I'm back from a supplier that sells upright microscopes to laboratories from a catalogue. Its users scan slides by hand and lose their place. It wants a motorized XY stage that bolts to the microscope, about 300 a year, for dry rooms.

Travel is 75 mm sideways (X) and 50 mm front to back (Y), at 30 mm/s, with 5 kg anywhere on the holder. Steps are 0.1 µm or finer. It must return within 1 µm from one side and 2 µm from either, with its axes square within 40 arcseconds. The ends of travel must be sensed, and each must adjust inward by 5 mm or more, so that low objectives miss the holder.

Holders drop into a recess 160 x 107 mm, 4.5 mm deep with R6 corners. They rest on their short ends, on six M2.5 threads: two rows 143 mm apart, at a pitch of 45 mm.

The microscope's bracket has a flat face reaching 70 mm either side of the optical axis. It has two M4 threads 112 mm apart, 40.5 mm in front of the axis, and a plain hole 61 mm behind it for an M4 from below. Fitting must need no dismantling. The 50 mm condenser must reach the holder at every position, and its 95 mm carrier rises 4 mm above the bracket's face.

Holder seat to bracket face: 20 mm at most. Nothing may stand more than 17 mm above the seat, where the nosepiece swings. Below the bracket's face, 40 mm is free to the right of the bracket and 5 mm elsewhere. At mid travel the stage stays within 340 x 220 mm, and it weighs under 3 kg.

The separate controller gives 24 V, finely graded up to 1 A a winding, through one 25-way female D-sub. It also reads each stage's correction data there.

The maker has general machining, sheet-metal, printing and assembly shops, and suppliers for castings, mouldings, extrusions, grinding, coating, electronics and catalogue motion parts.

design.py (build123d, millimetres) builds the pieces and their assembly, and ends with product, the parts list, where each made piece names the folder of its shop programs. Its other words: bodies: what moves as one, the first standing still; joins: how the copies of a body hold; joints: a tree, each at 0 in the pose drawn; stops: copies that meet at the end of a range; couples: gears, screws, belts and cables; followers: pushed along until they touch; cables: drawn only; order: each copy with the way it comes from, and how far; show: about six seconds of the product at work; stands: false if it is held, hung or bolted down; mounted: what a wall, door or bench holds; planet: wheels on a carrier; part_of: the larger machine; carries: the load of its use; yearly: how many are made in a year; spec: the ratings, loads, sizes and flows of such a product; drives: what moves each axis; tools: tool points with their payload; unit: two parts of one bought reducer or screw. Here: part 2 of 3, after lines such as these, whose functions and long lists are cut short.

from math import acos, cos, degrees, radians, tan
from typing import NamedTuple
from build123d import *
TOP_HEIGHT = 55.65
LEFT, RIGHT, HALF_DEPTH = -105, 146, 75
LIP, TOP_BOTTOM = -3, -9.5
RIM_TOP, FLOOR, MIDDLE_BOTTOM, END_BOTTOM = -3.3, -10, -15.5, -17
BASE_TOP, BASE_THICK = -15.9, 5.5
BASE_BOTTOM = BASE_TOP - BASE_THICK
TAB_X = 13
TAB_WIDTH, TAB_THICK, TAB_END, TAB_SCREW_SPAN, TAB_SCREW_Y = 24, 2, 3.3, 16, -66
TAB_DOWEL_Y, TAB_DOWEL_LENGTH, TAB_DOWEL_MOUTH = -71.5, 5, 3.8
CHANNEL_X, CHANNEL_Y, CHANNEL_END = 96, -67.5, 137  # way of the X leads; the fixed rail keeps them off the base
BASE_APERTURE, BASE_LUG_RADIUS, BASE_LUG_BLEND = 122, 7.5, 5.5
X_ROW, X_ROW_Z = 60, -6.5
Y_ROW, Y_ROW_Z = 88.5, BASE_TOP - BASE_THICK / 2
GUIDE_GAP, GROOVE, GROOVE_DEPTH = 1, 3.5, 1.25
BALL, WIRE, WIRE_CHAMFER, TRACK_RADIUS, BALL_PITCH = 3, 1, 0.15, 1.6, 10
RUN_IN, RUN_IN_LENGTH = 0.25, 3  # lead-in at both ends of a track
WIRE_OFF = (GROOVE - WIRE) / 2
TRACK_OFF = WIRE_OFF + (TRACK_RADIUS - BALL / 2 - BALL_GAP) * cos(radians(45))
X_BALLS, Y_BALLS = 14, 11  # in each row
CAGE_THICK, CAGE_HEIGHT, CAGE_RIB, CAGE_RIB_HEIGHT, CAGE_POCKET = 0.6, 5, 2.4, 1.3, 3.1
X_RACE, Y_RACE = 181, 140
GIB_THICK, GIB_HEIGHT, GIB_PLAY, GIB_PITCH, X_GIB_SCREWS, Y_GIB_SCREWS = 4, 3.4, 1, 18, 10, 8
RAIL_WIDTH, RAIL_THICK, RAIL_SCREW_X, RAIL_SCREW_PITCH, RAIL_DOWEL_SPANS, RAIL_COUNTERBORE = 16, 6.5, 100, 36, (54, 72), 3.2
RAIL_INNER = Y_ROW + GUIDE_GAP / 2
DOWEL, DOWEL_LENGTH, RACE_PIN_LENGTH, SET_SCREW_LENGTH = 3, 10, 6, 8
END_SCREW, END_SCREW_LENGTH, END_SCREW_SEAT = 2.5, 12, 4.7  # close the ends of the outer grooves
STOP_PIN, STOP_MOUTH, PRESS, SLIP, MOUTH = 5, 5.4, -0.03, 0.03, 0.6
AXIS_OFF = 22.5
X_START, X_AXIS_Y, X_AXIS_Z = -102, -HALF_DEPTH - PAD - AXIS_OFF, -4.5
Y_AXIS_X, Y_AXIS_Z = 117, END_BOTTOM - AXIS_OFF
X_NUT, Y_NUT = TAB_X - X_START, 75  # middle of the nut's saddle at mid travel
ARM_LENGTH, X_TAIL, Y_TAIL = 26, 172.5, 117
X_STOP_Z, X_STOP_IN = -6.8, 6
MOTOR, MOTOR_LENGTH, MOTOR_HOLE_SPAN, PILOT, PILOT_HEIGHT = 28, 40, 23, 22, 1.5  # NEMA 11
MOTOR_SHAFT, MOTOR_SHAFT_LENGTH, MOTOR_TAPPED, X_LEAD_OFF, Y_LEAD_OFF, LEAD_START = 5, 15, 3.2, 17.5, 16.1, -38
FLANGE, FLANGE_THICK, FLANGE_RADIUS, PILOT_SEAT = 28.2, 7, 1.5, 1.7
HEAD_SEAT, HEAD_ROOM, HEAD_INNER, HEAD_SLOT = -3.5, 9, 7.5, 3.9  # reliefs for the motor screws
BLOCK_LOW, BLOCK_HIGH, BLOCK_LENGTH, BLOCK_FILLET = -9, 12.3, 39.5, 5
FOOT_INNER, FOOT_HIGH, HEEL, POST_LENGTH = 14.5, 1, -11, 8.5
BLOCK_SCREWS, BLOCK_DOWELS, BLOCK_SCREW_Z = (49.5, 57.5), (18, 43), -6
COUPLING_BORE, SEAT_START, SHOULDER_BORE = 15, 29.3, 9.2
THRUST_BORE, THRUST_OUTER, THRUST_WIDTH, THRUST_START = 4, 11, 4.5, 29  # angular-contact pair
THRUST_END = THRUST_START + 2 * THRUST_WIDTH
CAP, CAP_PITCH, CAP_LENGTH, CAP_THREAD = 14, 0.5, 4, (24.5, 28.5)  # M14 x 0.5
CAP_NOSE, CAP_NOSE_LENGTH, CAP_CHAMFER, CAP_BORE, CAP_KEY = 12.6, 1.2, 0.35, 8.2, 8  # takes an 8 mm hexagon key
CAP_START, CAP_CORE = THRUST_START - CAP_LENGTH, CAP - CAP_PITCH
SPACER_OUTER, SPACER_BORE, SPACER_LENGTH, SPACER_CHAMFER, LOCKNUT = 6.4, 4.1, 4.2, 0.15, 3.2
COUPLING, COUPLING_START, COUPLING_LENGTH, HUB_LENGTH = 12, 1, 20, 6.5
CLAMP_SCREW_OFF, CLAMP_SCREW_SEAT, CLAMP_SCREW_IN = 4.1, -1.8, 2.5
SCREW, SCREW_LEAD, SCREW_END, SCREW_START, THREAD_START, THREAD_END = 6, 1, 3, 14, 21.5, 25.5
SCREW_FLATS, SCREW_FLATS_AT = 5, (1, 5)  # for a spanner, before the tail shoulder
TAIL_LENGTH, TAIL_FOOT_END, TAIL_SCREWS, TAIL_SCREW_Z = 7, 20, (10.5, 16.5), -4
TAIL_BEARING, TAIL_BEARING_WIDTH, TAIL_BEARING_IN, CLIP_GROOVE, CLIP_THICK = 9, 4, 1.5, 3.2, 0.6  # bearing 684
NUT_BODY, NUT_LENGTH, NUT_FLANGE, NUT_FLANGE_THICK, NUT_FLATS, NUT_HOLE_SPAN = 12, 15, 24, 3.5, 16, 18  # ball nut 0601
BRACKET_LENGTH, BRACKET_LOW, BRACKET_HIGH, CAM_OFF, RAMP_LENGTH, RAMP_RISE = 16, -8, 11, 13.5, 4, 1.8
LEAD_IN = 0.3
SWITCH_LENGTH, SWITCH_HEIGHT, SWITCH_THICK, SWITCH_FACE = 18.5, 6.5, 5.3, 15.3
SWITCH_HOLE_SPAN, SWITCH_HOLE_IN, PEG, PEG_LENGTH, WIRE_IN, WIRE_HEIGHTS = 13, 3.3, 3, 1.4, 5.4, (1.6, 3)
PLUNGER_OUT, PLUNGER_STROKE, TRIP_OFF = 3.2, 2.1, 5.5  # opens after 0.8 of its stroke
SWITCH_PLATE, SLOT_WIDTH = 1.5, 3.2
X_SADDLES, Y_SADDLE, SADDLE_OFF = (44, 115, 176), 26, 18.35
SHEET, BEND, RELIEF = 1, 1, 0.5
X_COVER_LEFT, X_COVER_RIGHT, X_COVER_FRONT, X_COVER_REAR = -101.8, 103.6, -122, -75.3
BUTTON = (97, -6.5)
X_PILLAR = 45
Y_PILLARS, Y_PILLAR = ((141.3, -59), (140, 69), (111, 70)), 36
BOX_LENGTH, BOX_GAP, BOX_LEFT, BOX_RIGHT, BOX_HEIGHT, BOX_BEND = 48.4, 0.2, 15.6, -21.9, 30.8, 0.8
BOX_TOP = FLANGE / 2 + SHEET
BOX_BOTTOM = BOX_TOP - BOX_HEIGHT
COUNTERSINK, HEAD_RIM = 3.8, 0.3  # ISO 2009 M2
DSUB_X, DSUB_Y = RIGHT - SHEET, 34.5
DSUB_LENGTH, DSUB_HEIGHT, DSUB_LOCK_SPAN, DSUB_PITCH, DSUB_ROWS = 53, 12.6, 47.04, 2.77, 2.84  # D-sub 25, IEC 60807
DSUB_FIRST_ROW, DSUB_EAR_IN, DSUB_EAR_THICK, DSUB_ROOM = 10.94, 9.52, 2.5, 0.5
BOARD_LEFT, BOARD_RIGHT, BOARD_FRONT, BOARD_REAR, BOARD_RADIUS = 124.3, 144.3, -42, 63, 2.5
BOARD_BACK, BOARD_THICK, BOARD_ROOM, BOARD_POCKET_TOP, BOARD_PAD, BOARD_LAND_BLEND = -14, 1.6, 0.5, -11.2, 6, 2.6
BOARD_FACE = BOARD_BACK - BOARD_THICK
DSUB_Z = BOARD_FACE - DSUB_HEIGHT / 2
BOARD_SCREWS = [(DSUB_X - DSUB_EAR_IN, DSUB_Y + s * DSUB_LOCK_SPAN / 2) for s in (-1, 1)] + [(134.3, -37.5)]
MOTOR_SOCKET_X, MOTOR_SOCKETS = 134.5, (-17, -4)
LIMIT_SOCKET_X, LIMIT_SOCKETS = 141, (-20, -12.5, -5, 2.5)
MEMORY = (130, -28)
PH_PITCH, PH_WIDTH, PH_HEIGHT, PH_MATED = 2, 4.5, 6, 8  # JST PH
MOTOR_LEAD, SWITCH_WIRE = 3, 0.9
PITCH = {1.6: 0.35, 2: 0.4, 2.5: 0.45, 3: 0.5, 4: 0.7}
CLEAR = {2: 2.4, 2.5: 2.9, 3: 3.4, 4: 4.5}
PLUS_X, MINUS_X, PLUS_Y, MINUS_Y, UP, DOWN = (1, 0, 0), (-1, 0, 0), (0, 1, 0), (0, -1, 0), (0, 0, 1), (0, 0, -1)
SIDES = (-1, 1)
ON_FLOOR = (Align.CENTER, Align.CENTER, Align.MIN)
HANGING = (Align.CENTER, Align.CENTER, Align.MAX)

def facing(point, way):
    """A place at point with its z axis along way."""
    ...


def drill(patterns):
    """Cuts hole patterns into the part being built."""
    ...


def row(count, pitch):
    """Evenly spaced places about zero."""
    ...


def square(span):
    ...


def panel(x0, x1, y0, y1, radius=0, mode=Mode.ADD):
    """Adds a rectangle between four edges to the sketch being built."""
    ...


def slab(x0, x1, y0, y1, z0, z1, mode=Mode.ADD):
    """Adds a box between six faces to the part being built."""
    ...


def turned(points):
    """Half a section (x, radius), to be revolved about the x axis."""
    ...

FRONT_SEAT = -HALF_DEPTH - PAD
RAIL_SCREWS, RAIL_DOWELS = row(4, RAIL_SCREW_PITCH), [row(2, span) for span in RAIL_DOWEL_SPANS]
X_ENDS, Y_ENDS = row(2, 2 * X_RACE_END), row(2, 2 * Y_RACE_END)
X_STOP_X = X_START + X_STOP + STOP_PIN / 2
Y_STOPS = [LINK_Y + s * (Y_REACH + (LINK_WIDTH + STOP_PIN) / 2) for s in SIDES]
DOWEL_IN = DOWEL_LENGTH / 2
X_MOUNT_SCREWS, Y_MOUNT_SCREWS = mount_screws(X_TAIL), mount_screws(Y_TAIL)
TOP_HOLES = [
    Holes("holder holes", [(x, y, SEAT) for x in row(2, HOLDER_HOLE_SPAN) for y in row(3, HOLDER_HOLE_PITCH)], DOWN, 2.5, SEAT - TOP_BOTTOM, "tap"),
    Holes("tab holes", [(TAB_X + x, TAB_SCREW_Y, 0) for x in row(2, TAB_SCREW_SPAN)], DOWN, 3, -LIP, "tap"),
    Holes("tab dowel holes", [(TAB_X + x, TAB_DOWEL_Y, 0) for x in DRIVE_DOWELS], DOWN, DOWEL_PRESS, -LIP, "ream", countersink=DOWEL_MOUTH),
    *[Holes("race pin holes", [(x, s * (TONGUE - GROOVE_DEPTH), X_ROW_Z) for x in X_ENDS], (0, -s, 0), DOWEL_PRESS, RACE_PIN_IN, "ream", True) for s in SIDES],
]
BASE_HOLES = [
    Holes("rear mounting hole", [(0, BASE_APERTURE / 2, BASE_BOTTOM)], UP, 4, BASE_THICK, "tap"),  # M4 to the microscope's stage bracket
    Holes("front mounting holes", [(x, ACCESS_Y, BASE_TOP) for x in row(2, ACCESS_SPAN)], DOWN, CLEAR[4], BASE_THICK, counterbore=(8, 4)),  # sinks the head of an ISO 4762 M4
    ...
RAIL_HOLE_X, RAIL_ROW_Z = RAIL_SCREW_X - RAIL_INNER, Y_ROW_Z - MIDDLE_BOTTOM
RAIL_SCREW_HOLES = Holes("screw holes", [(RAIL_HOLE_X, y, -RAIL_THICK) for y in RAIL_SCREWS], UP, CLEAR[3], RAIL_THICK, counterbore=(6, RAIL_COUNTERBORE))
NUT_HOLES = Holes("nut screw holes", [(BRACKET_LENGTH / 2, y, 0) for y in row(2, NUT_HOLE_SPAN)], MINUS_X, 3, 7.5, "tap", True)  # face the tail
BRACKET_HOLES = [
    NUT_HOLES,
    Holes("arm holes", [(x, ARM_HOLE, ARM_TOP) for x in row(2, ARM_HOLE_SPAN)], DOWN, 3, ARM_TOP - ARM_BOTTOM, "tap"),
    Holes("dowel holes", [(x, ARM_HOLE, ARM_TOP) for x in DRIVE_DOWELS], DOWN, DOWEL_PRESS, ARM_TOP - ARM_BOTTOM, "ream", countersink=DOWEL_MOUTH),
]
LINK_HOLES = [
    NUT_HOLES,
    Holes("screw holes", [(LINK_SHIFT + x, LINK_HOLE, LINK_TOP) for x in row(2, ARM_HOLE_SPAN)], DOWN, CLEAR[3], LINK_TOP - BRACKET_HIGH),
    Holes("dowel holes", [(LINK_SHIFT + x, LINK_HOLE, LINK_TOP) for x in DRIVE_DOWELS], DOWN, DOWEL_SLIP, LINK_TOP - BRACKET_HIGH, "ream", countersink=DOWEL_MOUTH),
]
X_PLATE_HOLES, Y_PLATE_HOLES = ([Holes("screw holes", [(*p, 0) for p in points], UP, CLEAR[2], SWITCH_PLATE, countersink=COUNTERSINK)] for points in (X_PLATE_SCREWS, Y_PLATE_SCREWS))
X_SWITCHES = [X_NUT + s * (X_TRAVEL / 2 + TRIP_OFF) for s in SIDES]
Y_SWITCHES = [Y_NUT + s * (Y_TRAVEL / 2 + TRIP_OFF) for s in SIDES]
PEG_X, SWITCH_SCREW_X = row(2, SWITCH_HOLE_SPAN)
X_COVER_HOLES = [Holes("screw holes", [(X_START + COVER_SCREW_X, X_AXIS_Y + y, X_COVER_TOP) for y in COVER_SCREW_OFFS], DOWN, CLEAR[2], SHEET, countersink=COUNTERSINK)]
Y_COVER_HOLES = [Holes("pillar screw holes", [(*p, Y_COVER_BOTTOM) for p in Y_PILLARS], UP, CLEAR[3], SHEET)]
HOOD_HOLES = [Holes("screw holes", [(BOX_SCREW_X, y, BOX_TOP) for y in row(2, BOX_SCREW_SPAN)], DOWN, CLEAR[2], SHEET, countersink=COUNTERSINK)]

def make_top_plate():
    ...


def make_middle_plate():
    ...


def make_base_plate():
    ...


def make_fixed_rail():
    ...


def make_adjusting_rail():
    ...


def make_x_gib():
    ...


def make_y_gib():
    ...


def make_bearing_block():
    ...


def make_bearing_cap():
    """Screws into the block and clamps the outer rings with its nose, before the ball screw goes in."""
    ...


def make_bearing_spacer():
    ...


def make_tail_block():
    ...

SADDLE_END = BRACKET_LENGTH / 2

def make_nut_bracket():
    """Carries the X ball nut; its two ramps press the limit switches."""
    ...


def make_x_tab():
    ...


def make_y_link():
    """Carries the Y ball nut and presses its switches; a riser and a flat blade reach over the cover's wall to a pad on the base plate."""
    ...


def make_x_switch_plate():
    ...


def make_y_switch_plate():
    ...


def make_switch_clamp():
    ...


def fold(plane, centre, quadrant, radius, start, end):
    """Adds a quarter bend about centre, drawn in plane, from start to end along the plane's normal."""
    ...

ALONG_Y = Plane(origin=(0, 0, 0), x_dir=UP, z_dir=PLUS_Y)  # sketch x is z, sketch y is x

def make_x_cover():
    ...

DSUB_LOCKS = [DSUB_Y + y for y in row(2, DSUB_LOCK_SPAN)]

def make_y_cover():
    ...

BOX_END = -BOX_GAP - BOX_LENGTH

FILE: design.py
def make_motor_hood():
    out = BOX_BEND + SHEET
    with BuildPart() as hood:
        slab(BOX_END, -BOX_GAP, BOX_RIGHT + out, BOX_LEFT - out, BOX_TOP - SHEET, BOX_TOP)
        for s, side in zip(SIDES, (BOX_RIGHT, BOX_LEFT)):
            fold(Plane.YZ, (side - s * out, BOX_TOP - out), (s, 1), BOX_BEND, BOX_END, -BOX_GAP)
            slab(BOX_END, -BOX_GAP, side, side - s * SHEET, BOX_BOTTOM, BOX_TOP - out)
        fillet(hood.edges().filter_by(Axis.Y).group_by(Axis.Z)[0].group_by(Axis.X)[0], out)  # follows the tray's bend
        drill(HOOD_HOLES)
    return hood.part


def make_motor_tray():
    """End and floor of a motor box, welded into the hood and dressed flush."""
    out, right, left = BOX_BEND + SHEET, BOX_RIGHT + SHEET, BOX_LEFT - SHEET
    with BuildPart() as tray:
        slab(BOX_END, BOX_END + SHEET, right, left, BOX_BOTTOM + out, BOX_TOP - SHEET)
        fillet(tray.edges().filter_by(Axis.X).group_by(Axis.Z)[-1], BOX_BEND)
        fold(ALONG_Y, (BOX_BOTTOM + out, BOX_END + out), (-1, -1), BOX_BEND, right, left)
        slab(BOX_END + out, -BOX_GAP, right, left, BOX_BOTTOM, BOX_BOTTOM + SHEET)
    return tray.part


# ================================================================ board
BOARD_X = (BOARD_LEFT + BOARD_RIGHT) / 2


def on_board(x, y):
    """A place of the stage on the board, which hangs with its parts downward."""
    return BOARD_X - x, y


def make_board():
    with BuildPart() as board:
        with BuildSketch():
            panel(BOARD_LEFT - BOARD_X, BOARD_RIGHT - BOARD_X, BOARD_FRONT, BOARD_REAR, BOARD_RADIUS)
            with Locations(*[on_board(*p) for p in BOARD_SCREWS]):
                Circle(3.2 / 2, mode=Mode.SUBTRACT)
        extrude(amount=BOARD_THICK)
    return board.part


# ================================================================ bought parts
def make_motor():
    """Hybrid stepper with its face at x = 0 and the leads at its right side."""
    with BuildPart() as motor:
        for start, end, corner in ((0, -8, 1.2), (-8, 9 - MOTOR_LENGTH, 3), (9 - MOTOR_LENGTH, -MOTOR_LENGTH, 1.2)):  # bell, stator, bell
            with BuildSketch(Plane.YZ.offset(start)) as section:
                Rectangle(MOTOR, MOTOR)
                chamfer(section.vertices(), corner)
            extrude(amount=end - start)
        revolve(turned([(0, 0), (0, PILOT / 2 - 0.01), (PILOT_HEIGHT - LEAD_IN, PILOT / 2 - 0.01), (PILOT_HEIGHT, PILOT / 2 - LEAD_IN), (PILOT_HEIGHT, 0)]), Axis.X)
        revolve(turned([(PILOT_HEIGHT, 0), (PILOT_HEIGHT, 2.55), (-7.9, 2.55), (-7.9, 7.6), (-31.1, 7.6), (-31.1, 2.55), (-38.1, 2.55), (-38.1, 0)]), Axis.X, mode=Mode.SUBTRACT)
        slab(1 - MOTOR_LENGTH, LEAD_START + FLANGE_THICK, -MOTOR / 2, -20, -5, 5)
        with Locations(*[facing((0, y, z), PLUS_X) for y, z in square(MOTOR_HOLE_SPAN)]):
            Hole(2.5 / 2, MOTOR_TAPPED)
    return motor.part


def make_rotor():
    shaft = MOTOR_SHAFT / 2
    with BuildPart() as rotor:
        revolve(turned([(-38, 0), (-38, shaft), (-31, shaft), (-31, 7.5), (-8, 7.5), (-8, shaft), (MOTOR_SHAFT_LENGTH - LEAD_IN, shaft),
                        (MOTOR_SHAFT_LENGTH, shaft - LEAD_IN), (MOTOR_SHAFT_LENGTH, 0)]), Axis.X)
        slab(5, MOTOR_SHAFT_LENGTH, 2, 3, -3, 3, Mode.SUBTRACT)
    return rotor.part


CLAMP_SCREWS = (CLAMP_SCREW_IN, COUPLING_LENGTH - CLAMP_SCREW_IN)


def make_coupling():
    """Bellows between two slit clamping hubs."""
    outer, far = COUPLING / 2, COUPLING_LENGTH - HUB_LENGTH
    folds = [(HUB_LENGTH + k + a, r) for k in range(round(far - HUB_LENGTH)) for a, r in ((0, 4.4), (0.3, 5.7), (0.7, 5.7))]
    with BuildPart() as coupling:
        revolve(turned([(0, MOTOR_SHAFT / 2), (0, outer), (HUB_LENGTH, outer), *folds, (far, 4.4), (far, outer), (COUPLING_LENGTH, outer), (COUPLING_LENGTH, SCREW_END / 2),
                        (far, SCREW_END / 2), (far, 4), (HUB_LENGTH, 4), (HUB_LENGTH, MOTOR_SHAFT / 2)]), Axis.X)
        for x in CLAMP_SCREWS:
            slab(x - CLAMP_SCREW_IN, x + CLAMP_SCREW_IN, 0, outer, -0.25, 0.25, Mode.SUBTRACT)
            with Locations(facing((x, CLAMP_SCREW_OFF, -outer), DOWN)):
                CounterBoreHole(0.9, 1.6, outer + CLAMP_SCREW_SEAT, outer)
                Hole(0.8, COUPLING)
    return coupling.part


def ball_screw(tail):
    """Ground screw with finished ends; x as in the drive."""
    journal, shoulder = THRUST_BORE / 2, tail + TAIL_BEARING_IN
    groove, end = shoulder + TAIL_BEARING_WIDTH, tail + TAIL_LENGTH + 0.5
    with BuildPart() as screw:
        revolve(turned([(SCREW_START, 0), (SCREW_START, SCREW_END / 2 - LEAD_IN), (SCREW_START + LEAD_IN, SCREW_END / 2), (THREAD_START, SCREW_END / 2),
                        (THREAD_START, journal - LEAD_IN), (THREAD_START + LEAD_IN, journal), (THRUST_END, journal), (THRUST_END, SCREW / 2), (shoulder - 0.4, SCREW / 2),
                        (shoulder, SCREW / 2 - 0.4), (shoulder, journal), (groove, journal), (groove, CLIP_GROOVE / 2), (groove + CLIP_THICK + 0.05, CLIP_GROOVE / 2),
                        (groove + CLIP_THICK + 0.05, journal), (end - LEAD_IN, journal), (end, journal - LEAD_IN), (end, 0)]), Axis.X)
        for s in SIDES:
            slab(*[shoulder - x for x in SCREW_FLATS_AT], s * SCREW_FLATS / 2, s * SCREW, -SCREW, SCREW, Mode.SUBTRACT)
    return screw.part


def make_x_ball_screw():
    return ball_screw(X_TAIL)


def make_y_ball_screw():
    return ball_screw(Y_TAIL)


def make_ball_nut():
    """Flanged nut with its seating face at x = 0."""
    body, end = NUT_BODY / 2 - 0.01, NUT_LENGTH - NUT_FLANGE_THICK
    with BuildPart() as nut:
        revolve(turned([(-NUT_FLANGE_THICK, SCREW / 2 + 0.05), (-NUT_FLANGE_THICK, NUT_FLANGE / 2), (0, NUT_FLANGE / 2), (0, body), (end - LEAD_IN, body),
                        (end, body - LEAD_IN), (end, SCREW / 2 + 0.05)]), Axis.X)
        Box(2 * NUT_LENGTH, NUT_FLANGE + 1, NUT_FLATS, mode=Mode.INTERSECT)
        with Locations(*[facing((0, y, 0), PLUS_X) for y in row(2, NUT_HOLE_SPAN)]):
            Hole(CLEAR[3] / 2, NUT_FLANGE_THICK)
    return nut.part


def ring(bore, outer, width, shield=0):
    """A bearing ring on z = 0; an outer ring includes its balls and shields, set back up to the diameter shield."""
    with BuildPart() as part:
        Cylinder(outer / 2, width, align=ON_FLOOR)
        Hole(bore / 2)
        if shield:
            with Locations((0, 0, 0), (0, 0, width)):
                Hole(shield / 2, 0.3)
    return part.part


def make_switch():
    """Sealed long-stroke switch lying on its side, with the plunger's face at y = 0, a peg on each side and one screw hole."""
    with BuildPart() as switch:
        slab(-SWITCH_LENGTH / 2, SWITCH_LENGTH / 2, -SWITCH_HEIGHT, 0, 0, SWITCH_THICK)
        slab(-0.85, 0.85, -2 - PLUNGER_STROKE, 0, SWITCH_THICK / 2 - 1.5, SWITCH_THICK / 2 + 1.5, Mode.SUBTRACT)
        with Locations((PEG_X, -SWITCH_HOLE_IN, SWITCH_THICK / 2)):
            Cylinder(PEG / 2, SWITCH_THICK + 2 * PEG_LENGTH)
        with Locations((SWITCH_SCREW_X, -SWITCH_HOLE_IN, 0)):
            Hole(3.3 / 2)
    return switch.part


def make_plunger():
    with BuildPart() as plunger:
        with BuildSketch(Plane.XY.offset(SWITCH_THICK / 2)) as side:
            panel(-0.8, 0.8, -2, PLUNGER_OUT)
            fillet(side.vertices().group_by(Axis.Y)[-1], 0.75)
        extrude(amount=1.45, both=True)
    return plunger.part


def d_shape(length, height, radius):
    with BuildSketch() as shape:
        Trapezoid(length, height, 80)
        fillet(shape.vertices(), radius)
    return shape.sketch


LOCK_THREAD, LOCK_PITCH, LOCK_LENGTH = 2.845, 0.635, 4.8  # 4-40 UNC


def make_d_sub():
    """Right-angle 25-way plug with the front of its flange at x = 0 and the board above it."""
    half, back = DSUB_HEIGHT / 2, -DSUB_FIRST_ROW - 1.8
    with BuildPart() as plug:
        with BuildSketch(Plane.YZ):
            RectangleRounded(DSUB_LENGTH, DSUB_HEIGHT, 1)
        extrude(amount=-0.8)
        slab(back, -0.8, -19.6, 19.6, 1 - half, half)
        slab(-5.5, -0.8, -DSUB_LENGTH / 2, DSUB_LENGTH / 2, 1 - half, half)
        slab(back, -0.8, -DSUB_LENGTH / 2, DSUB_LENGTH / 2, half - DSUB_EAR_THICK, half)
        extrude(Plane.YZ * d_shape(40.6, 9.1, 2.9), 5.9, dir=PLUS_X)
        extrude(Plane.YZ * d_shape(39.7, 8.3, 2.5), 5.9, dir=PLUS_X, mode=Mode.SUBTRACT)
        with Locations(*[facing((0, y, s * DSUB_ROWS / 2), PLUS_X) for s, count in zip(SIDES, (13, 12)) for y in row(count, DSUB_PITCH)]):
            Cylinder(0.5, 5.3, align=ON_FLOOR)
        with Locations(*[facing((0, y, 0), PLUS_X) for y in row(2, DSUB_LOCK_SPAN)]):
            Hole(LOCK_THREAD / 2, 5.5)
        with Locations(*[(-DSUB_EAR_IN, y, half) for y in row(2, DSUB_LOCK_SPAN)]):
            Hole(1.6, DSUB_EAR_THICK)
    return plug.part


def spacer(across, length, thread, stud, tapped):
    """A hexagon pillar on z = 0 with a stud below and a tapped hole above."""
    with BuildPart() as pillar:
        with BuildSketch():
            RegularPolygon(across / 2, 6, major_radius=False, rotation=90)
        extrude(amount=length)
        Cylinder(thread / 2, stud, align=HANGING)
        with Locations((0, 0, length)):
            Hole(thread / 2, tapped)
    return pillar.part


def socket(ways):
    """PH header on z = 0 with its pins along y and a keyway in one wall."""
    with BuildPart() as header:
        Box(PH_WIDTH, ways * PH_PITCH + 1.9, PH_HEIGHT, align=ON_FLOOR)
        with Locations((0, 0, 1.7)):
            Box(PH_WIDTH - 1, ways * PH_PITCH + 0.9, PH_HEIGHT, align=ON_FLOOR, mode=Mode.SUBTRACT)
        slab(0, PH_WIDTH, 1.2 - ways, ways - 1.2, 1.7, PH_HEIGHT, Mode.SUBTRACT)
    return header.part


def lead_plug(ways):
    with BuildPart() as plug:
        with Locations((0, 0, 1.7)):
            Box(PH_WIDTH - 1, ways * PH_PITCH + 0.94, PH_HEIGHT - 1.7, align=ON_FLOOR)  # grips in the header
        slab(0, PH_WIDTH / 2, 1.3 - ways, ways - 1.3, 2, PH_HEIGHT)
        with Locations((0, 0, PH_HEIGHT)):
            Box(PH_WIDTH, ways * PH_PITCH + 1.8, PH_MATED - PH_HEIGHT, align=ON_FLOOR)
    return plug.part


def make_memory():
    """SO-8 package on z = 0 with a row of legs on each side."""
    with BuildPart() as memory:
        Box(3.9, 4.9, 1.6, align=ON_FLOOR)
        for y in row(4, 1.27):
            slab(-3, 3, y - 0.2, y + 0.2, 0, 0.25)
    return memory.part


def make_saddle():
    """Its two arms spring apart at the top, so that a lead is pressed in with its plug on."""
    with BuildPart() as saddle:
        Box(12, 7.6, 1.2, align=ON_FLOOR)
        with BuildSketch(Plane.YZ):
            panel(-3.8, 3.8, 0, 17.5, 1)
            panel(-3.1, 3.1, 8.5, 16.7, 0.6, Mode.SUBTRACT)
            panel(-0.3, 0.3, 16, 17.5, mode=Mode.SUBTRACT)
        extrude(amount=1.5, both=True)
    return saddle.part


def screw(d, length, head, height, key, dome=0):
    """A socket screw that bears on z = 0; with dome, a button head."""
    with BuildPart() as part:
        Cylinder(head / 2, height, align=ON_FLOOR)
        fillet(part.edges().sort_by(Axis.Z)[-1], dome or d / 12)
        Cylinder(d / 2, length, align=HANGING)
        with BuildSketch(Plane.XY.offset(height)):
            RegularPolygon(key / 2, 6, major_radius=False)
        extrude(amount=-0.55 * height, mode=Mode.SUBTRACT)
    return part.part


def cap_screw(d, length):
    head, key = {1.6: (3, 1.5), 2.5: (4.5, 2), 3: (5.5, 2.5)}[d]
    return screw(d, length, head, d, key)


def button_screw(length):
    """ISO 7380 M3."""
    return screw(3, length, 5.7, 1.65, 2, 1.3)


def slotted_screw(length):
    """ISO 2009 M2 with the top of its cone at z = 0."""
    with BuildPart() as part:
        Cylinder(COUNTERSINK / 2, HEAD_RIM, align=ON_FLOOR)
        Cone(1, COUNTERSINK / 2, COUNTERSINK / 2 - 1, align=HANGING)
        Cylinder(1, length - HEAD_RIM, align=HANGING)
        Box(0.5, COUNTERSINK, 2 * HEAD_RIM, mode=Mode.SUBTRACT)
    return part.part


def make_set_screw():
    with BuildPart() as part:
        Cylinder(1.5, SET_SCREW_LENGTH, align=HANGING)
        chamfer(part.edges().sort_by(Axis.Z)[0], 0.35)
        with BuildSketch():
            RegularPolygon(0.75, 6, major_radius=False)
        extrude(amount=-2, mode=Mode.SUBTRACT)
    return part.part


def pin(length, d=DOWEL):
    with BuildPart() as part:
        Cylinder(d / 2, length, align=ON_FLOOR)
        chamfer(part.edges().filter_by(GeomType.CIRCLE), LEAD_IN)
    return part.part


def race_wire(length):
    """Square, so that it cannot roll in its groove. Lies along x, with its ground track toward the ball row at -y, -z."""
    end, centre = length / 2, (0, -TRACK_OFF, -TRACK_OFF)
    half = [(end - RUN_IN_LENGTH, TRACK_RADIUS), (end, TRACK_RADIUS + RUN_IN), (end, 0)]
    track = turned([*half, *[(-x, r) for x, r in reversed(half)]])
    with BuildPart() as part:
        Box(length, WIRE, WIRE)
        chamfer(part.edges().filter_by(Axis.X).sort_by_distance((0, WIRE, WIRE))[0], WIRE_CHAMFER)
        revolve(Pos(centre) * track, Axis(centre, PLUS_X), mode=Mode.SUBTRACT)
    return part.part


def cage(balls):
    """Retainer of a ball strip: a web, and a rib between the wires whose round pockets hold the balls captive."""
    with BuildPart() as strip:
        Box(balls * BALL_PITCH, CAGE_THICK, CAGE_HEIGHT)
        Box(balls * BALL_PITCH, CAGE_RIB, CAGE_RIB_HEIGHT)
        with GridLocations(BALL_PITCH, 0, balls, 1):
            Sphere(CAGE_POCKET / 2, rotation=(90, 0, 0), mode=Mode.SUBTRACT)
    return strip.part


def make_ball():
    with BuildPart() as part:
        Sphere(BALL / 2, rotation=(45, 0, 0))
    return part.part


def make_locknut():
    with BuildPart() as nut:
        with BuildSketch():
            RegularPolygon(3.5, 6, major_radius=False)
            Circle(THRUST_BORE / 2, mode=Mode.SUBTRACT)
        extrude(amount=LOCKNUT)
    return nut.part


def make_clip():
    with BuildPart() as clip:
        with BuildSketch():
            Circle(3.6)
            Circle(CLIP_GROOVE / 2, mode=Mode.SUBTRACT)
            panel(0, 4, -1.35, 1.35, mode=Mode.SUBTRACT)
        extrude(amount=CLIP_THICK)
    return clip.part


# ================================================================ places
STAGE = Pos(0, 0, TOP_HEIGHT)
X_DRIVE = STAGE * Pos(X_START, X_AXIS_Y, X_AXIS_Z)
Y_DRIVE = STAGE * Pos(Y_AXIS_X, -HALF_DEPTH, Y_AXIS_Z) * Rot(0, 0, 90)
DRIVES = (X_DRIVE, Y_DRIVE)
MOUNTS = (X_DRIVE, Y_DRIVE * Rot(90, 0, 0))  # the Y blocks hang from the plate, the X blocks stand out from its edge
TAILS = [mount * Pos(tail, 0, 0) for mount, tail in zip(MOUNTS, (X_TAIL, Y_TAIL))]
BRACKET, LINK = (drive * Pos(nut, 0, 0) for drive, nut in zip(DRIVES, (X_NUT, Y_NUT)))
SWITCHES = [drive * Pos(x, -SWITCH_FACE, BLOCK_LOW) for drive, places in zip(DRIVES, (X_SWITCHES, Y_SWITCHES)) for x in places]
RAILS = [STAGE * Rot(0, 0, turn) * Pos(RAIL_INNER, 0, MIDDLE_BOTTOM) for turn in (0, 180)]
DSUB = STAGE * Pos(DSUB_X, DSUB_Y, DSUB_Z)
MOTOR_PLUGS = [STAGE * Pos(MOTOR_SOCKET_X, y, BOARD_FACE) * Rot(0, 180, 0) for y in MOTOR_SOCKETS]
LIMIT_PLUGS = [STAGE * Pos(LIMIT_SOCKET_X, y, BOARD_FACE) * Rot(0, 180, 0) for y in LIMIT_SOCKETS]
# Each ball row has x along it and y outward; the first of an axis is fixed, the second has the gib.
X_ROWS = [STAGE * Rot(0, 0, turn) * Pos(0, X_ROW, X_ROW_Z) for turn in (180, 0)]
Y_ROWS = [STAGE * Rot(0, 0, turn) * Pos(0, Y_ROW, Y_ROW_Z) for turn in (-90, 90)]
GIB_FACE = GUIDE_GAP / 2 + GROOVE_DEPTH
ROW_ENDS = [(place, x) for rows, ends in ((X_ROWS, X_ENDS), (Y_ROWS, Y_ENDS)) for place in rows for x in ends]


def on_axis(x, way=PLUS_X):
    return facing((x, 0, 0), way)


def wires(rows):
    """The four inner wires of an axis, then the four outer ones."""
    return [place * Rot(turn, 0, 0) * Pos(0, WIRE_OFF, WIRE_OFF) for turns in ((180, 90), (270, 0)) for place in rows for turn in turns]


def heads(frame, holes, above=0):
    """Places for screws whose heads bear so far above the mouths of holes."""
    return [frame * facing(Vector(p) - Vector(holes.along) * above, -Vector(holes.along)) for p in holes.at]


if __name__ == "__main__":
    block, cap, ring_spacer, tail = make_bearing_block(), make_bearing_cap(), make_bearing_spacer(), make_tail_block()
    motor, rotor, coupling, ball_nut, locknut, clip = make_motor(), make_rotor(), make_coupling(), make_ball_nut(), make_locknut(), make_clip()
    hood, tray, switch, plunger, clamp, saddle = make_motor_hood(), make_motor_tray(), make_switch(), make_plunger(), make_switch_clamp(), make_saddle()
    x_cage, y_cage, x_wire, y_wire, ball = cage(X_BALLS), cage(Y_BALLS), race_wire(X_RACE), race_wire(Y_RACE), make_ball()
    thrust_inner, thrust_outer = ring(THRUST_BORE, SPACER_OUTER, THRUST_WIDTH), ring(SPACER_OUTER + 0.1, THRUST_OUTER, THRUST_WIDTH, SHOULDER_BORE - 0.2)
    tail_inner, tail_outer = ring(THRUST_BORE, 5.6, TAIL_BEARING_WIDTH), ring(5.7, TAIL_BEARING, TAIL_BEARING_WIDTH, 7.6)
    dowel, tab_dowel, race_pin, stop_pin, set_screw = pin(DOWEL_LENGTH), pin(TAB_DOWEL_LENGTH), pin(RACE_PIN_LENGTH), pin(DOWEL_LENGTH, STOP_PIN), make_set_screw()
    m3x8, m3x10, m3x12, m3x14 = (cap_screw(3, length) for length in (8, 10, 12, 14))
    end_screw, m25x6, m16x5 = cap_screw(END_SCREW, END_SCREW_LENGTH), cap_screw(2.5, 6), cap_screw(1.6, 5)
    button, long_button, slotted = button_screw(5), button_screw(10), slotted_screw(5)
    y_pillar, lock = spacer(5.5, Y_PILLAR, 3, 6, 7), spacer(4.75, LOCK_LENGTH, LOCK_THREAD, 5, 4)
    socket_4, socket_2, plug_4, plug_2 = socket(4), socket(2), lead_plug(4), lead_plug(2)
    thrust_places = [mount * on_axis(THRUST_START + k * THRUST_WIDTH) for mount in MOUNTS for k in (0, 1)]
    assembly = Compound(children=[
        STAGE * make_base_plate(),  # Base plate-1
        STAGE * make_middle_plate(),  # Middle plate-1
        STAGE * make_top_plate(),  # Top plate-1
        RAILS[0] * make_fixed_rail(),  # Fixed rail-1
        RAILS[1] * make_adjusting_rail(),  # Adjusting rail-1
        *[place * m3x8 for at in RAILS for place in heads(at, RAIL_SCREW_HOLES, -RAIL_COUNTERBORE)],  # Rail screw
        *[at * Pos(RAIL_HOLE_X, y, -RAIL_THICK) * dowel for at, places in zip(RAILS, RAIL_DOWELS) for y in places],  # Rail dowel
        *[place * x_wire for place in wires(X_ROWS)],  # X race wire
        *[place * y_wire for place in wires(Y_ROWS)],  # Y race wire
        X_ROWS[1] * Pos(0, GIB_FACE + GIB_THICK / 2, 0) * make_x_gib(),  # X gib-1
        Y_ROWS[1] * Pos(0, GIB_FACE + GIB_THICK / 2, 0) * make_y_gib(),  # Y gib-1
        *[rows[1] * facing((x, GIB_FACE + GIB_THICK + SET_SCREW_LENGTH, 0), PLUS_Y) * set_screw for rows, count in ((X_ROWS, X_GIB_SCREWS), (Y_ROWS, Y_GIB_SCREWS)) for x in row(count, GIB_PITCH)],  # Gib screw
        *[place * facing((x, GUIDE_GAP / 2 + END_SCREW_LENGTH, 0), PLUS_Y) * end_screw for place, x in ROW_ENDS],  # Race end screw
        *[place * facing((x, -GUIDE_GAP / 2, 0), MINUS_Y) * race_pin for place, x in ROW_ENDS],  # Race end pin
        *[place * x_cage for place in X_ROWS],  # X cage
        *[place * y_cage for place in Y_ROWS],  # Y cage
        *[place * Pos(x, 0, 0) * ball for place in X_ROWS for x in row(X_BALLS, BALL_PITCH)],  # X ball
        *[place * Pos(x, 0, 0) * ball for place in Y_ROWS for x in row(Y_BALLS, BALL_PITCH)],  # Y ball
        *[RAILS[0] * facing((RAIL_HOLE_X, y, 0), DOWN) * stop_pin for y in Y_STOPS],  # Stop pin
        STAGE * facing((X_STOP_X, FRONT_SEAT + X_STOP_IN, X_STOP_Z), MINUS_Y) * stop_pin,  # Stop pin-3
        *[mount * block for mount in MOUNTS],  # Bearing block
        *[place * tail for place in TAILS],  # Tail block
        *[mount * facing((u, AXIS_OFF - DOWEL_IN, BLOCK_SCREW_Z), PLUS_Y) * dowel for mount in MOUNTS for u in BLOCK_DOWELS],  # Block dowel
        *[mount * facing((u, FOOT_INNER, w), MINUS_Y) * m3x14 for mount, places in zip(MOUNTS, (X_MOUNT_SCREWS, Y_MOUNT_SCREWS)) for u, w in places],  # Block screw
        *[place * thrust_outer for place in thrust_places],  # Thrust bearing outer ring
        *[place * thrust_inner for place in thrust_places],  # Thrust bearing inner ring
        *[mount * on_axis(CAP_START) * cap for mount in MOUNTS],  # Bearing cap
        *[mount * on_axis(THRUST_START - SPACER_LENGTH) * ring_spacer for mount in MOUNTS],  # Bearing spacer
        *[mount * on_axis(THRUST_START - SPACER_LENGTH, MINUS_X) * locknut for mount in MOUNTS],  # Locknut
        *[place * on_axis(TAIL_BEARING_IN) * tail_outer for place in TAILS],  # Tail bearing outer ring
        *[place * on_axis(TAIL_BEARING_IN) * tail_inner for place in TAILS],  # Tail bearing inner ring
        *[place * on_axis(TAIL_BEARING_IN + TAIL_BEARING_WIDTH) * clip for place in TAILS],  # Tail clip
        X_DRIVE * make_x_ball_screw(),  # X ball screw-1
        Y_DRIVE * make_y_ball_screw(),  # Y ball screw-1
        BRACKET * Pos(SADDLE_END, 0, 0) * Rot(0, 0, 180) * ball_nut,  # X ball nut-1
        LINK * Pos(SADDLE_END, 0, 0) * Rot(0, 0, 180) * ball_nut,  # Y ball nut-1
        BRACKET * make_nut_bracket(),  # Nut bracket-1

        *[place * m3x10 for at in (BRACKET, LINK) for place in heads(at, NUT_HOLES, NUT_FLANGE_THICK)],  # Nut screw
        *[place * dowel for place in heads(BRACKET, BRACKET_HOLES[2], TAB_THICK - DOWEL_LENGTH)],  # Arm dowel
        *[place * tab_dowel for place in heads(STAGE, TOP_HOLES[2], LIP)],  # Tab dowel
        *[place * dowel for place in heads(STAGE, BASE_HOLES[3], -DOWEL_IN)],  # Link dowel
        STAGE * Pos(TAB_X, TAB_SCREW_Y, 0) * make_x_tab(),  # X tab-1
        *[place * button for place in heads(STAGE, TOP_HOLES[1], TAB_THICK)],  # Tab screw
        *[place * m3x8 for place in heads(BRACKET, BRACKET_HOLES[1], TAB_THICK)],  # X arm screw
        LINK * make_y_link(),  # Y link-1
        *[LINK * facing((x, y, BRACKET_HIGH), DOWN) * m3x12 for x, y, _ in LINK_HOLES[1].at],  # Link screw
        *[mount * Pos(COUPLING_START, 0, 0) * coupling for mount in MOUNTS],  # Coupling
        *[mount * facing((COUPLING_START + x, CLAMP_SCREW_OFF, CLAMP_SCREW_SEAT), DOWN) * m16x5 for mount in MOUNTS for x in CLAMP_SCREWS],  # Coupling screw
        *[drive * Pos(-FLANGE_THICK, 0, 0) * motor for drive in DRIVES],  # Motor
        *[mount * Pos(-FLANGE_THICK, 0, 0) * rotor for mount in MOUNTS],  # Rotor
        *[mount * facing((HEAD_SEAT, y, z), PLUS_X) * m25x6 for mount in MOUNTS for y, z in square(MOTOR_HOLE_SPAN)],  # Motor screw
        X_DRIVE * Pos(0, 0, BLOCK_LOW - SWITCH_PLATE) * make_x_switch_plate(),  # X switch plate-1
        Y_DRIVE * Pos(0, 0, BLOCK_LOW - SWITCH_PLATE) * make_y_switch_plate(),  # Y switch plate-1
        *[place * slotted for drive, holes in zip(DRIVES, X_PLATE_HOLES + Y_PLATE_HOLES) for place in heads(drive * Pos(0, 0, BLOCK_LOW - SWITCH_PLATE), holes)],  # Plate screw
        *[place * switch for place in SWITCHES],  # Limit switch
        *[place * plunger for place in SWITCHES],  # Switch plunger
        *[place * Pos(0, -SWITCH_HOLE_IN, SWITCH_THICK) * clamp for place in SWITCHES],  # Switch clamp
        *[place * facing((SWITCH_SCREW_X, -SWITCH_HOLE_IN, -SWITCH_PLATE), DOWN) * long_button for place in SWITCHES],  # Switch screw
        *[drive * Pos(x, -SADDLE_OFF, BLOCK_LOW) * saddle for drive, places in zip(DRIVES, (X_SADDLES, [Y_SADDLE])) for x in places],  # Wire saddle
        STAGE * Pos(BOARD_X, 0, BOARD_BACK) * Rot(0, 180, 0) * make_board(),  # Board-1
        STAGE * Pos(*MEMORY, BOARD_FACE) * Rot(0, 180, 0) * make_memory(),  # Correction memory-1
        DSUB * make_d_sub(),  # D-sub connector-1
        *[STAGE * facing((RIGHT, y, DSUB_Z), PLUS_X) * lock for y in DSUB_LOCKS],  # Screw lock
        *[STAGE * facing((*p, BOARD_FACE - DSUB_EAR_THICK), DOWN) * m3x8 for p in BOARD_SCREWS[:2]],  # Connector screw
        STAGE * facing((*BOARD_SCREWS[2], BOARD_FACE), DOWN) * button,  # Board screw-1
        *[place * socket_4 for place in MOTOR_PLUGS],  # Motor socket
        *[place * plug_4 for place in MOTOR_PLUGS],  # Motor plug
        *[place * socket_2 for place in LIMIT_PLUGS],  # Limit socket
        *[place * plug_2 for place in LIMIT_PLUGS],  # Limit plug
        STAGE * facing((BUTTON[0], FRONT_SEAT, BUTTON[1]), MINUS_Y) * spacer(5.5, X_PILLAR, 3, 6, 7),  # X pillar-1
        *[STAGE * Pos(*p, END_BOTTOM) * Rot(180, 0, 0) * y_pillar for p in Y_PILLARS],  # Y pillar
        STAGE * make_x_cover(),  # X cover-1
        *[place * slotted for place in heads(STAGE, X_COVER_HOLES[0])],  # X cover screw
        STAGE * facing((BUTTON[0], X_COVER_FRONT, BUTTON[1]), MINUS_Y) * button,  # Pillar screw
        STAGE * make_y_cover(),  # Y cover-1
        *[place * button for place in heads(STAGE, Y_COVER_HOLES[0])],  # Pillar screw
        *[drive * hood for drive in DRIVES],  # Motor hood
        *[drive * tray for drive in DRIVES],  # Motor tray
        *[drive * Pos(point) * slotted for drive in DRIVES for point in HOOD_HOLES[0].at],  # Hood screw
    ])


# ================================================================ wiring
def spot(place, point=(0, 0, 0)):
    """A point of a frame in the product's coordinates."""
    return [round(v, 3) for v in (place * Pos(point)).position]


def lead(d, finish, *route):
    """A lead on the middle plate along straight runs, joined by bends of a little over three diameters."""
    points, radius = [Vector(p) + STAGE.position for p in route], 3.2 * d
    ways = [(b - a).normalized() for a, b in zip(points, points[1:])]
    through = [(points[0], ways[0])]
    for corner, before, after in zip(points[1:], ways, ways[1:]):
        run = radius * tan(acos(before.dot(after)) / 2)
        through += [(corner - before * run, before), (corner + after * run, after)]
    through.append((points[-1], ways[-1]))
    return {"d": d, "finish": finish, "through": [["middle", [round(v, 2) for v in p], [round(v, 3) for v in way]] for p, way in through]}


PLUG_BACK, CHANNEL_Z = BOARD_FACE - PH_MATED, -11.9
WIRE_LANE, WIRE_LOOPS = SWITCH_FACE + WIRE_IN, (4.3, 3)
WIRE_COLOURS = ("black plastic", "yellow plastic")


def x_motor_lead():
    """Comes down beside the cover's pillar and takes the outside of the channel's bend."""
    lane, cross, channel = X_AXIS_Y - X_LEAD_OFF, CHANNEL_X - MOTOR_LEAD, CHANNEL_Y + MOTOR_LEAD
    return lead(MOTOR_LEAD, "grey plastic", (X_START + LEAD_START, lane, X_AXIS_Z), (-92, lane, X_AXIS_Z), (-70, lane, 0), (90.5, lane, 0), (90.5, -102.5, 0), (cross, -88, CHANNEL_Z),
                (cross, channel, CHANNEL_Z), (MOTOR_SOCKET_X, channel, CHANNEL_Z), (MOTOR_SOCKET_X, channel, -33.5), (MOTOR_SOCKET_X, MOTOR_SOCKETS[0], -33.5), (MOTOR_SOCKET_X, MOTOR_SOCKETS[0], PLUG_BACK))


def y_motor_lead():
    lane = Y_AXIS_X + Y_LEAD_OFF
    return lead(MOTOR_LEAD, "grey plastic", (lane, LEAD_START - HALF_DEPTH, Y_AXIS_Z), (lane, -68, Y_AXIS_Z), (MOTOR_SOCKET_X, -52, -37.3),
                (MOTOR_SOCKET_X, MOTOR_SOCKETS[1], -37.3), (MOTOR_SOCKET_X, MOTOR_SOCKETS[1], PLUG_BACK))


def x_limit_wire(k):
    """One of the four wires, which leave the switches' ends in pairs, lie side by side and cross under the cover's pillar."""
    start, lane, place = X_START + X_SWITCHES[k // 2] - SWITCH_LENGTH / 2, X_AXIS_Y - WIRE_LANE, 3 - k
    loop, out, high, step = start - WIRE_LOOPS[k % 2], X_AXIS_Z + BLOCK_LOW + WIRE_HEIGHTS[k % 2], 1.5 - 1.05 * k, 1.05 * place
    drop, cross, channel = 83 + 1.5 * place, CHANNEL_X + 1 + step, CHANNEL_Y - 1 - step
    low, end = -26.6 - step, LIMIT_SOCKETS[place // 2] + SIDES[place % 2] * PH_PITCH / 2
    return lead(SWITCH_WIRE, WIRE_COLOURS[k % 2], (start, lane, out), (loop, lane, out), (loop, lane, high), (drop, lane, high), (drop, lane, CHANNEL_Z), (cross, lane + cross - drop, CHANNEL_Z),
                (cross, channel, CHANNEL_Z), (CHANNEL_END, channel, CHANNEL_Z), (CHANNEL_END, channel, low), (CHANNEL_END, -40, low), (LIMIT_SOCKET_X, -28, low), (LIMIT_SOCKET_X, end, low),
                (LIMIT_SOCKET_X, end, PLUG_BACK))


def y_limit_wire(k):
    start, lane = Y_SWITCHES[k // 2] - SWITCH_LENGTH / 2 - HALF_DEPTH, Y_AXIS_X + WIRE_LANE
    loop, out = start - WIRE_LOOPS[k % 2], Y_AXIS_Z + BLOCK_LOW + WIRE_HEIGHTS[k % 2]
    end, low = LIMIT_SOCKETS[2 + k // 2] + SIDES[k % 2] * PH_PITCH / 2, -35 - 1.05 * (k in (1, 2))
    return lead(SWITCH_WIRE, WIRE_COLOURS[k % 2], (lane, start, out), (lane, loop, out), (lane, loop, low), (LIMIT_SOCKET_X, end, low), (LIMIT_SOCKET_X, end, PLUG_BACK))


# ================================================================ product
def copies(name, first, last=None):
    return [f"{name}-{k}" for k in range(first, (last or first) + 1)]


def of_drive(name, k, count):
    """The copies of a piece that belong to drive k (1 is X, 2 is Y), which has count of them."""
    return copies(name, (k - 1) * count + 1, k * count)


def put(names, way, travel):
    return {"put": names if isinstance(names, list) else [names], "from": [round(v, 3) for v in way], "travel": travel}


def made(name, material, finish, **more):
    return {name: {"folder": name.lower().replace(" ", "_"), "material": material, "finish": finish, **more}}


def bought(name, *pieces, **more):
    return {piece: {"bought": name, **more} for piece in pieces}


def thread(male, d, start, end, pitch=None):
    return {"male": male, "d": d, "pitch": pitch or PITCH[d], "from": list(start), "to": list(end)}


def pillar_threads(length, d=3, stud=6, tapped=7, pitch=None):
    return [thread(True, d, (0, 0, 0), (0, 0, -stud), pitch), thread(False, d, (0, 0, length), (0, 0, length - tapped), pitch)]


def spindle(k, axis):
    """All that turns with one ball screw."""
    return [f"{axis} ball screw-1", f"Rotor-{k}", f"Coupling-{k}", f"Locknut-{k}", f"Bearing spacer-{k}", f"Tail bearing inner ring-{k}", f"Tail clip-{k}",
            *of_drive("Coupling screw", k, 2), *of_drive("Thrust bearing inner ring", k, 2)]


def sideways(names, way):
    """Laid against the middle plate's underside and pushed home on the ball row."""
    return {"put": names, "path": [spot(Pos(Vector(way) * 5)), [0, 0, -20]]}


def ball_strip(axis, r, balls):
    return [f"{axis} cage-{r}", *of_drive(f"{axis} ball", r, balls)]


def x_guide_steps():
    """The top plate is laid between the rims, and with the gib backed off the two strips are fed in from the left."""
    rims = ["Middle plate-1", "X gib-1", *copies("X race wire", 5, 8), "Race end screw-1", "Race end screw-4", "Stop pin-3"]
    run_out = {name: [20, 0, 0] for name in rims}  # the top plate overhangs while its left pins are pressed in
    return [
        put(copies("X race wire", 5, 6), PLUS_Y, 5), put("X gib-1", MINUS_Y, 8), put(copies("X race wire", 7, 8), MINUS_Y, 5),
        put("Race end screw-1", MINUS_Y, 20), put("Race end screw-4", PLUS_Y, 20),
        {"group": "top", "steps": [{"put": ["Top plate-1"]}, put(copies("Tab dowel", 1, 2), UP, 8), put("Race end pin-1", MINUS_Y, 10), put("Race end pin-4", PLUS_Y, 10),
                                   put(copies("X race wire", 1, 2), MINUS_Y, 5), put(copies("X race wire", 3, 4), PLUS_Y, 5)]},
        put("@top", UP, 15), *[put(ball_strip("X", r, X_BALLS), MINUS_X, X_RACE) for r in (1, 2)],
        {**put("Race end pin-2", MINUS_Y, 10), "aside": run_out}, {**put("Race end pin-3", PLUS_Y, 10), "aside": run_out},
        put("Race end screw-2", MINUS_Y, 20), put(["Race end screw-3", *copies("Gib screw", 1, X_GIB_SCREWS)], PLUS_Y, 20),
    ]


def y_guide_steps():
    """Stacked on the fixed rail with the plate standing on its right end, each member with its wires and end stops already in."""
    return [
        {"group": "fixed rail", "steps": [{"put": ["Fixed rail-1"]}, put(copies("Rail dowel", 1, 2), UP, 10), put(copies("Stop pin", 1, 2), DOWN, 10),
                                          put(copies("Race end screw", 5, 6), PLUS_X, 20), put(copies("Y race wire", 5, 6), MINUS_X, 5)]},
        {"group": "base", "steps": [{"put": ["Base plate-1"]}, put(copies("Link dowel", 1, 2), DOWN, 10), put(copies("Race end pin", 5, 6), PLUS_X, 10), put(copies("Race end pin", 7, 8), MINUS_X, 10),
                                    put(copies("Y race wire", 1, 2), PLUS_X, 5), put(copies("Y race wire", 3, 4), MINUS_X, 5)]},
        {"group": "adjusting rail", "steps": [{"put": ["Adjusting rail-1"]}, put(copies("Race end screw", 7, 8), MINUS_X, 20), put("Y gib-1", PLUS_X, 8), put(copies("Y race wire", 7, 8), PLUS_X, 5)]},
        put("@fixed rail", DOWN, 15), put(copies("Rail screw", 1, 4), DOWN, 15),
        *[sideways(names, MINUS_X) for names in (ball_strip("Y", 1, Y_BALLS), ["@base"], ball_strip("Y", 2, Y_BALLS), ["@adjusting rail"])],
        put(copies("Rail dowel", 3, 4), DOWN, 15), put(copies("Rail screw", 5, 8), DOWN, 15), put(copies("Gib screw", X_GIB_SCREWS + 1, X_GIB_SCREWS + Y_GIB_SCREWS), MINUS_X, 15),
    ]


def ways(k):
    """Of drive k: along the screw, toward the mounting face, and across."""
    frame = Plane(MOUNTS[k - 1])
    return frame.x_dir, frame.y_dir, frame.z_dir


def drive_steps(k, axis):
    """One drive, built on the bench from the bearing block outward, goes on its two dowels as one rigid piece."""
    u, n, w = ways(k)
    return [
        {"group": f"{axis} drive", "steps": [
            {"put": [f"Bearing block-{k}"]}, put(of_drive("Block dowel", k, 2), n, 10),
            *[put([f"Thrust bearing outer ring-{b}", f"Thrust bearing inner ring-{b}"], -u, 50) for b in (2 * k, 2 * k - 1)], put(f"Bearing cap-{k}", -u, 40),
            put([f"{axis} ball screw-1", f"{axis} ball nut-1"], u, 55), put(f"Bearing spacer-{k}", -u, 40), put(f"Locknut-{k}", -u, 35), put(f"Coupling-{k}", -u, 30),
            put([f"Motor-{k}", f"Rotor-{k}"], -u, 25),
            *[{"put": of_drive("Motor screw", k, 4)[side::2], "path": [spot(Pos(u * 20)), spot(Pos(w * s * 25))]} for side, s in enumerate(SIDES)],
            put(of_drive("Coupling screw", k, 2), -w, 20),
            put([f"Tail bearing outer ring-{k}", f"Tail bearing inner ring-{k}"], u, 10), put(f"Tail clip-{k}", -Plane(TAILS[k - 1] * on_axis(0)).x_dir, 8)]},
        put(f"@{axis} drive", -n, 40), put(of_drive("Block screw", k, 4)[:2], -n, 40),
    ]


def aligning_steps(k):
    """The nut is tightened with the carriage run up to the bearing block, then the tail block with the carriage run up to it."""
    u, n, _ = ways(k)
    return [put(of_drive("Nut screw", k, 2), u, 15), put(f"Tail block-{k}", u, 15), put(of_drive("Block screw", k, 4)[2:], -n, 40)]


def switch_steps(k, axis, screws):
    steps = [{"put": [f"{axis} switch plate-1"]}]
    for s in (2 * k - 1, 2 * k):
        steps += [put([f"Limit switch-{s}", f"Switch plunger-{s}"], UP, 10), put(f"Switch clamp-{s}", UP, 10), put(f"Switch screw-{s}", DOWN, 15)]
    return [{"group": f"{axis} switches", "steps": [*steps, put(SADDLES[axis], UP, 10)]}, put(f"@{axis} switches", DOWN, 30), put(screws, DOWN, 10)]


def box_steps(k, way):
    return [{"group": f"motor box {k}", "steps": [{"put": [f"Motor hood-{k}"]}, put(f"Motor tray-{k}", DOWN, 35)]},
            put(f"@motor box {k}", way, 55), put(of_drive("Hood screw", k, 2), UP, 10)]


ALUMINIUM, ANODISED, POWDER = "aluminium 6061-T6", "#333335 anodised aluminium", "#303032 paint"
STEPPER = "hybrid stepper motor NEMA 11, 28 x 40, 200 steps, 1 A, 2.4 ohm, 0.1 N m"
X_SCREW_NAME, Y_SCREW_NAME = (f"ground ball screw 6 x 1, C3, preloaded nut, {tail + TAIL_BEARING_IN - THRUST_END:g} between shoulders" for tail in (X_TAIL, Y_TAIL))
SCREW_THREAD = [thread(True, THRUST_BORE, (THREAD_START, 0, 0), (THREAD_END, 0, 0), 0.5)]
THRUST_NAME = "angular-contact ball bearing 4 x 11 x 4.5, P5, matched in face-to-face pairs for a light preload"
SWITCH_NAME = "sealed long-stroke limit switch 18.5 x 5.3 x 6.5 with leads, normally closed, 24 V 1 A"
X_STRIP_NAME, Y_STRIP_NAME = (f"linear ball cage, acetal, with {balls} captive balls {BALL} G10 at a pitch of {BALL_PITCH}" for balls in (X_BALLS, Y_BALLS))
X_MIDDLE_BALL, Y_MIDDLE_BALL = f"X ball-{X_BALLS // 2 + 1}", f"Y ball-{Y_BALLS // 2 + 1}"
SADDLES = {"X": copies("Wire saddle", 1, len(X_SADDLES)), "Y": copies("Wire saddle", len(X_SADDLES) + 1)}
WIRE_SEATS = {"X": ("Top plate-1", "Top plate-1", "Middle plate-1", "X gib-1"), "Y": ("Base plate-1", "Base plate-1", "Fixed rail-1", "Y gib-1")}
BALL_SPIN = degrees(1 / (BALL * cos(radians(45))))  # degrees for each millimetre of the plate
ON_MIDDLE_PLATE = [("X race wire", 5, 8), ("Y race wire", 5, 8)] + [(piece, 1, count) for count, pieces in {
    1: ("Middle plate", "Fixed rail", "Adjusting rail", "X gib", "Y gib", "X switch plate", "Y switch plate", "Board", "Correction memory", "D-sub connector", "Board screw", "X pillar", "X cover", "Y cover"),
    2: ("Bearing block", "Tail block", "Bearing cap", "Tail bearing outer ring", "Motor", "Motor hood", "Motor tray", "Screw lock", "Connector screw", "Motor socket", "Motor plug", "X cover screw"),
    3: ("Y pillar", "Stop pin"),
    4: ("Rail dowel", "Block dowel", "Wire saddle", "Switch screw", "Thrust bearing outer ring", "Limit switch", "Switch clamp", "Limit socket", "Limit plug", "Pillar screw", "Hood screw"),
    6: ("Plate screw",),
    8: ("Rail screw", "Race end screw", "Block screw", "Motor screw"),
    X_GIB_SCREWS + Y_GIB_SCREWS: ("Gib screw",),
}.items() for piece in pieces]

product = {
    "name": "Motorized XY microscope stage",
    "yearly": 300,
    "part_of": "upright microscope",
    "stands": False,
    "mounted": ["Base plate-1"],
    "pieces": {
        **made("Base plate", ALUMINIUM, ANODISED, threads=[thread(False, 4, (0, BASE_APERTURE / 2, BASE_TOP), (0, BASE_APERTURE / 2, BASE_BOTTOM))]),
        **made("Middle plate", ALUMINIUM, ANODISED), **made("Top plate", ALUMINIUM, ANODISED),
        **made("Fixed rail", ALUMINIUM, ANODISED), **made("Adjusting rail", ALUMINIUM, ANODISED),
        **made("X gib", "stainless steel 420", "stainless steel"), **made("Y gib", "stainless steel 420", "stainless steel"),
        **made("Bearing block", ALUMINIUM, ANODISED, threads=[thread(False, CAP, *[(x, 0, 0) for x in CAP_THREAD], CAP_PITCH)]), **made("Tail block", ALUMINIUM, ANODISED),
        **made("Bearing cap", "stainless steel 303", "stainless steel", threads=[thread(True, CAP, (0, 0, CAP_LENGTH - CAP_NOSE_LENGTH), (0, 0, 0), CAP_PITCH)]),
        **made("Bearing spacer", "stainless steel 303", "stainless steel"), **made("Nut bracket", ALUMINIUM, "aluminium"),
        **made("X tab", ALUMINIUM, ANODISED), **made("Y link", ALUMINIUM, ANODISED),
        **made("X switch plate", "aluminium 5052-H32", ANODISED), **made("Y switch plate", "aluminium 5052-H32", ANODISED), **made("Switch clamp", "steel DC01", "zinc steel"),
        **made("X cover", "steel DC01", POWDER), **made("Y cover", "steel DC01", POWDER), **made("Motor hood", "steel DC01", POWDER), **made("Motor tray", "steel DC01", POWDER),
        **made("Board", "FR4", "green plastic"),
        **bought(STEPPER, "Motor", finish="blackened steel", material="steel", grams=115,
                 threads=[thread(False, 2.5, (0, y, z), (-MOTOR_TAPPED, y, z)) for y, z in square(MOTOR_HOLE_SPAN)]),
        **bought(STEPPER, "Rotor", finish="steel", material="steel", grams=35),
        **bought("clamping bellows coupling 12 x 20, bores 5 and 3, 0.3 N m", "Coupling", finish="stainless steel", material="stainless steel", grams=8,
                 threads=[thread(False, 1.6, (x, CLAMP_SCREW_OFF, 0.25), (x, CLAMP_SCREW_OFF, 4.3)) for x in CLAMP_SCREWS]),
        **bought(X_SCREW_NAME, "X ball screw", finish="steel", material="hardened steel", grams=32, threads=SCREW_THREAD),
        **bought(Y_SCREW_NAME, "Y ball screw", finish="steel", material="hardened steel", grams=21, threads=SCREW_THREAD),
        **bought(X_SCREW_NAME, "X ball nut", finish="steel", material="hardened steel", grams=16),
        **bought(Y_SCREW_NAME, "Y ball nut", finish="steel", material="hardened steel", grams=16),
        **bought(THRUST_NAME, "Thrust bearing outer ring", finish="steel", material="bearing steel 100Cr6", grams=1.4),
        **bought(THRUST_NAME, "Thrust bearing inner ring", finish="steel", material="bearing steel 100Cr6", grams=0.6),
        **bought("BEARING 684", "Tail bearing outer ring", "Tail bearing inner ring"),
        **bought("DIN6799 3.2", "Tail clip"), **bought("ISO4032 M4x0.5", "Locknut"),
        **bought(X_STRIP_NAME, "X cage", finish="black plastic", material="acetal (POM)", grams=0.85),
        **bought(Y_STRIP_NAME, "Y cage", finish="black plastic", material="acetal (POM)", grams=0.65),
        **bought(X_STRIP_NAME, "X ball", finish="steel", material="bearing steel 100Cr6", grams=0.11),
        **bought(Y_STRIP_NAME, "Y ball", finish="steel", material="bearing steel 100Cr6", grams=0.11),
        **bought(f"hardened square race wire 1 x 1 x {X_RACE}, track ground for 3 mm balls", "X race wire", finish="steel", material="spring steel", grams=1.15),
        **bought(f"hardened square race wire 1 x 1 x {Y_RACE}, track ground for 3 mm balls", "Y race wire", finish="steel", material="spring steel", grams=0.9),
        **bought(SWITCH_NAME, "Limit switch", finish="black plastic", material="PBT", grams=1),
        **bought(SWITCH_NAME, "Switch plunger", finish="red plastic", material="PBT", grams=0.02),
        **bought("D-sub connector, 25-way male, right angle, steel shell, PBT housing and feet, earthing straps under the screw heads, 5 A", "D-sub connector",
                 finish="chrome", inside="black plastic", material="steel", grams=14, threads=[thread(False, LOCK_THREAD, (0, y, 0), (-5.5, y, 0), LOCK_PITCH) for y in row(2, DSUB_LOCK_SPAN)]),
        **bought("serial EEPROM 24C64, I2C, 8 kB, 5 V, SO-8", "Correction memory", finish="black plastic", material="FR4", grams=0.1),
        **bought("D-sub screw lock 4-40 UNC", "Screw lock", finish="chrome", material="brass", grams=0.8, threads=pillar_threads(LOCK_LENGTH, LOCK_THREAD, 5, 4, LOCK_PITCH)),
        **bought("JST PH header B4B-PH-K, 2 A", "Motor socket", finish="white plastic", material="PA66", grams=0.3),
        **bought("JST PH plug PHR-4, 2 A", "Motor plug", finish="white plastic", material="PA66", grams=0.2),
        **bought("JST PH header B2B-PH-K, 2 A", "Limit socket", finish="white plastic", material="PA66", grams=0.2),
        **bought("JST PH plug PHR-2, 2 A", "Limit plug", finish="white plastic", material="PA66", grams=0.1),
        **bought("self-adhesive wire saddle, top entry", "Wire saddle", finish="white plastic", material="PA66", grams=0.4),
        **bought(f"hexagon pillar M3 x {X_PILLAR}, male-female", "X pillar", finish="nickel", material="brass", grams=9.5, threads=pillar_threads(X_PILLAR)),
        **bought(f"hexagon pillar M3 x {Y_PILLAR}, male-female", "Y pillar", finish="nickel", material="brass", grams=7.5, threads=pillar_threads(Y_PILLAR)),
        **bought("hardened dowel pin 3 m6 x 10", "Rail dowel", "Block dowel", "Arm dowel", "Link dowel", finish="steel", material="hardened steel", grams=0.55),
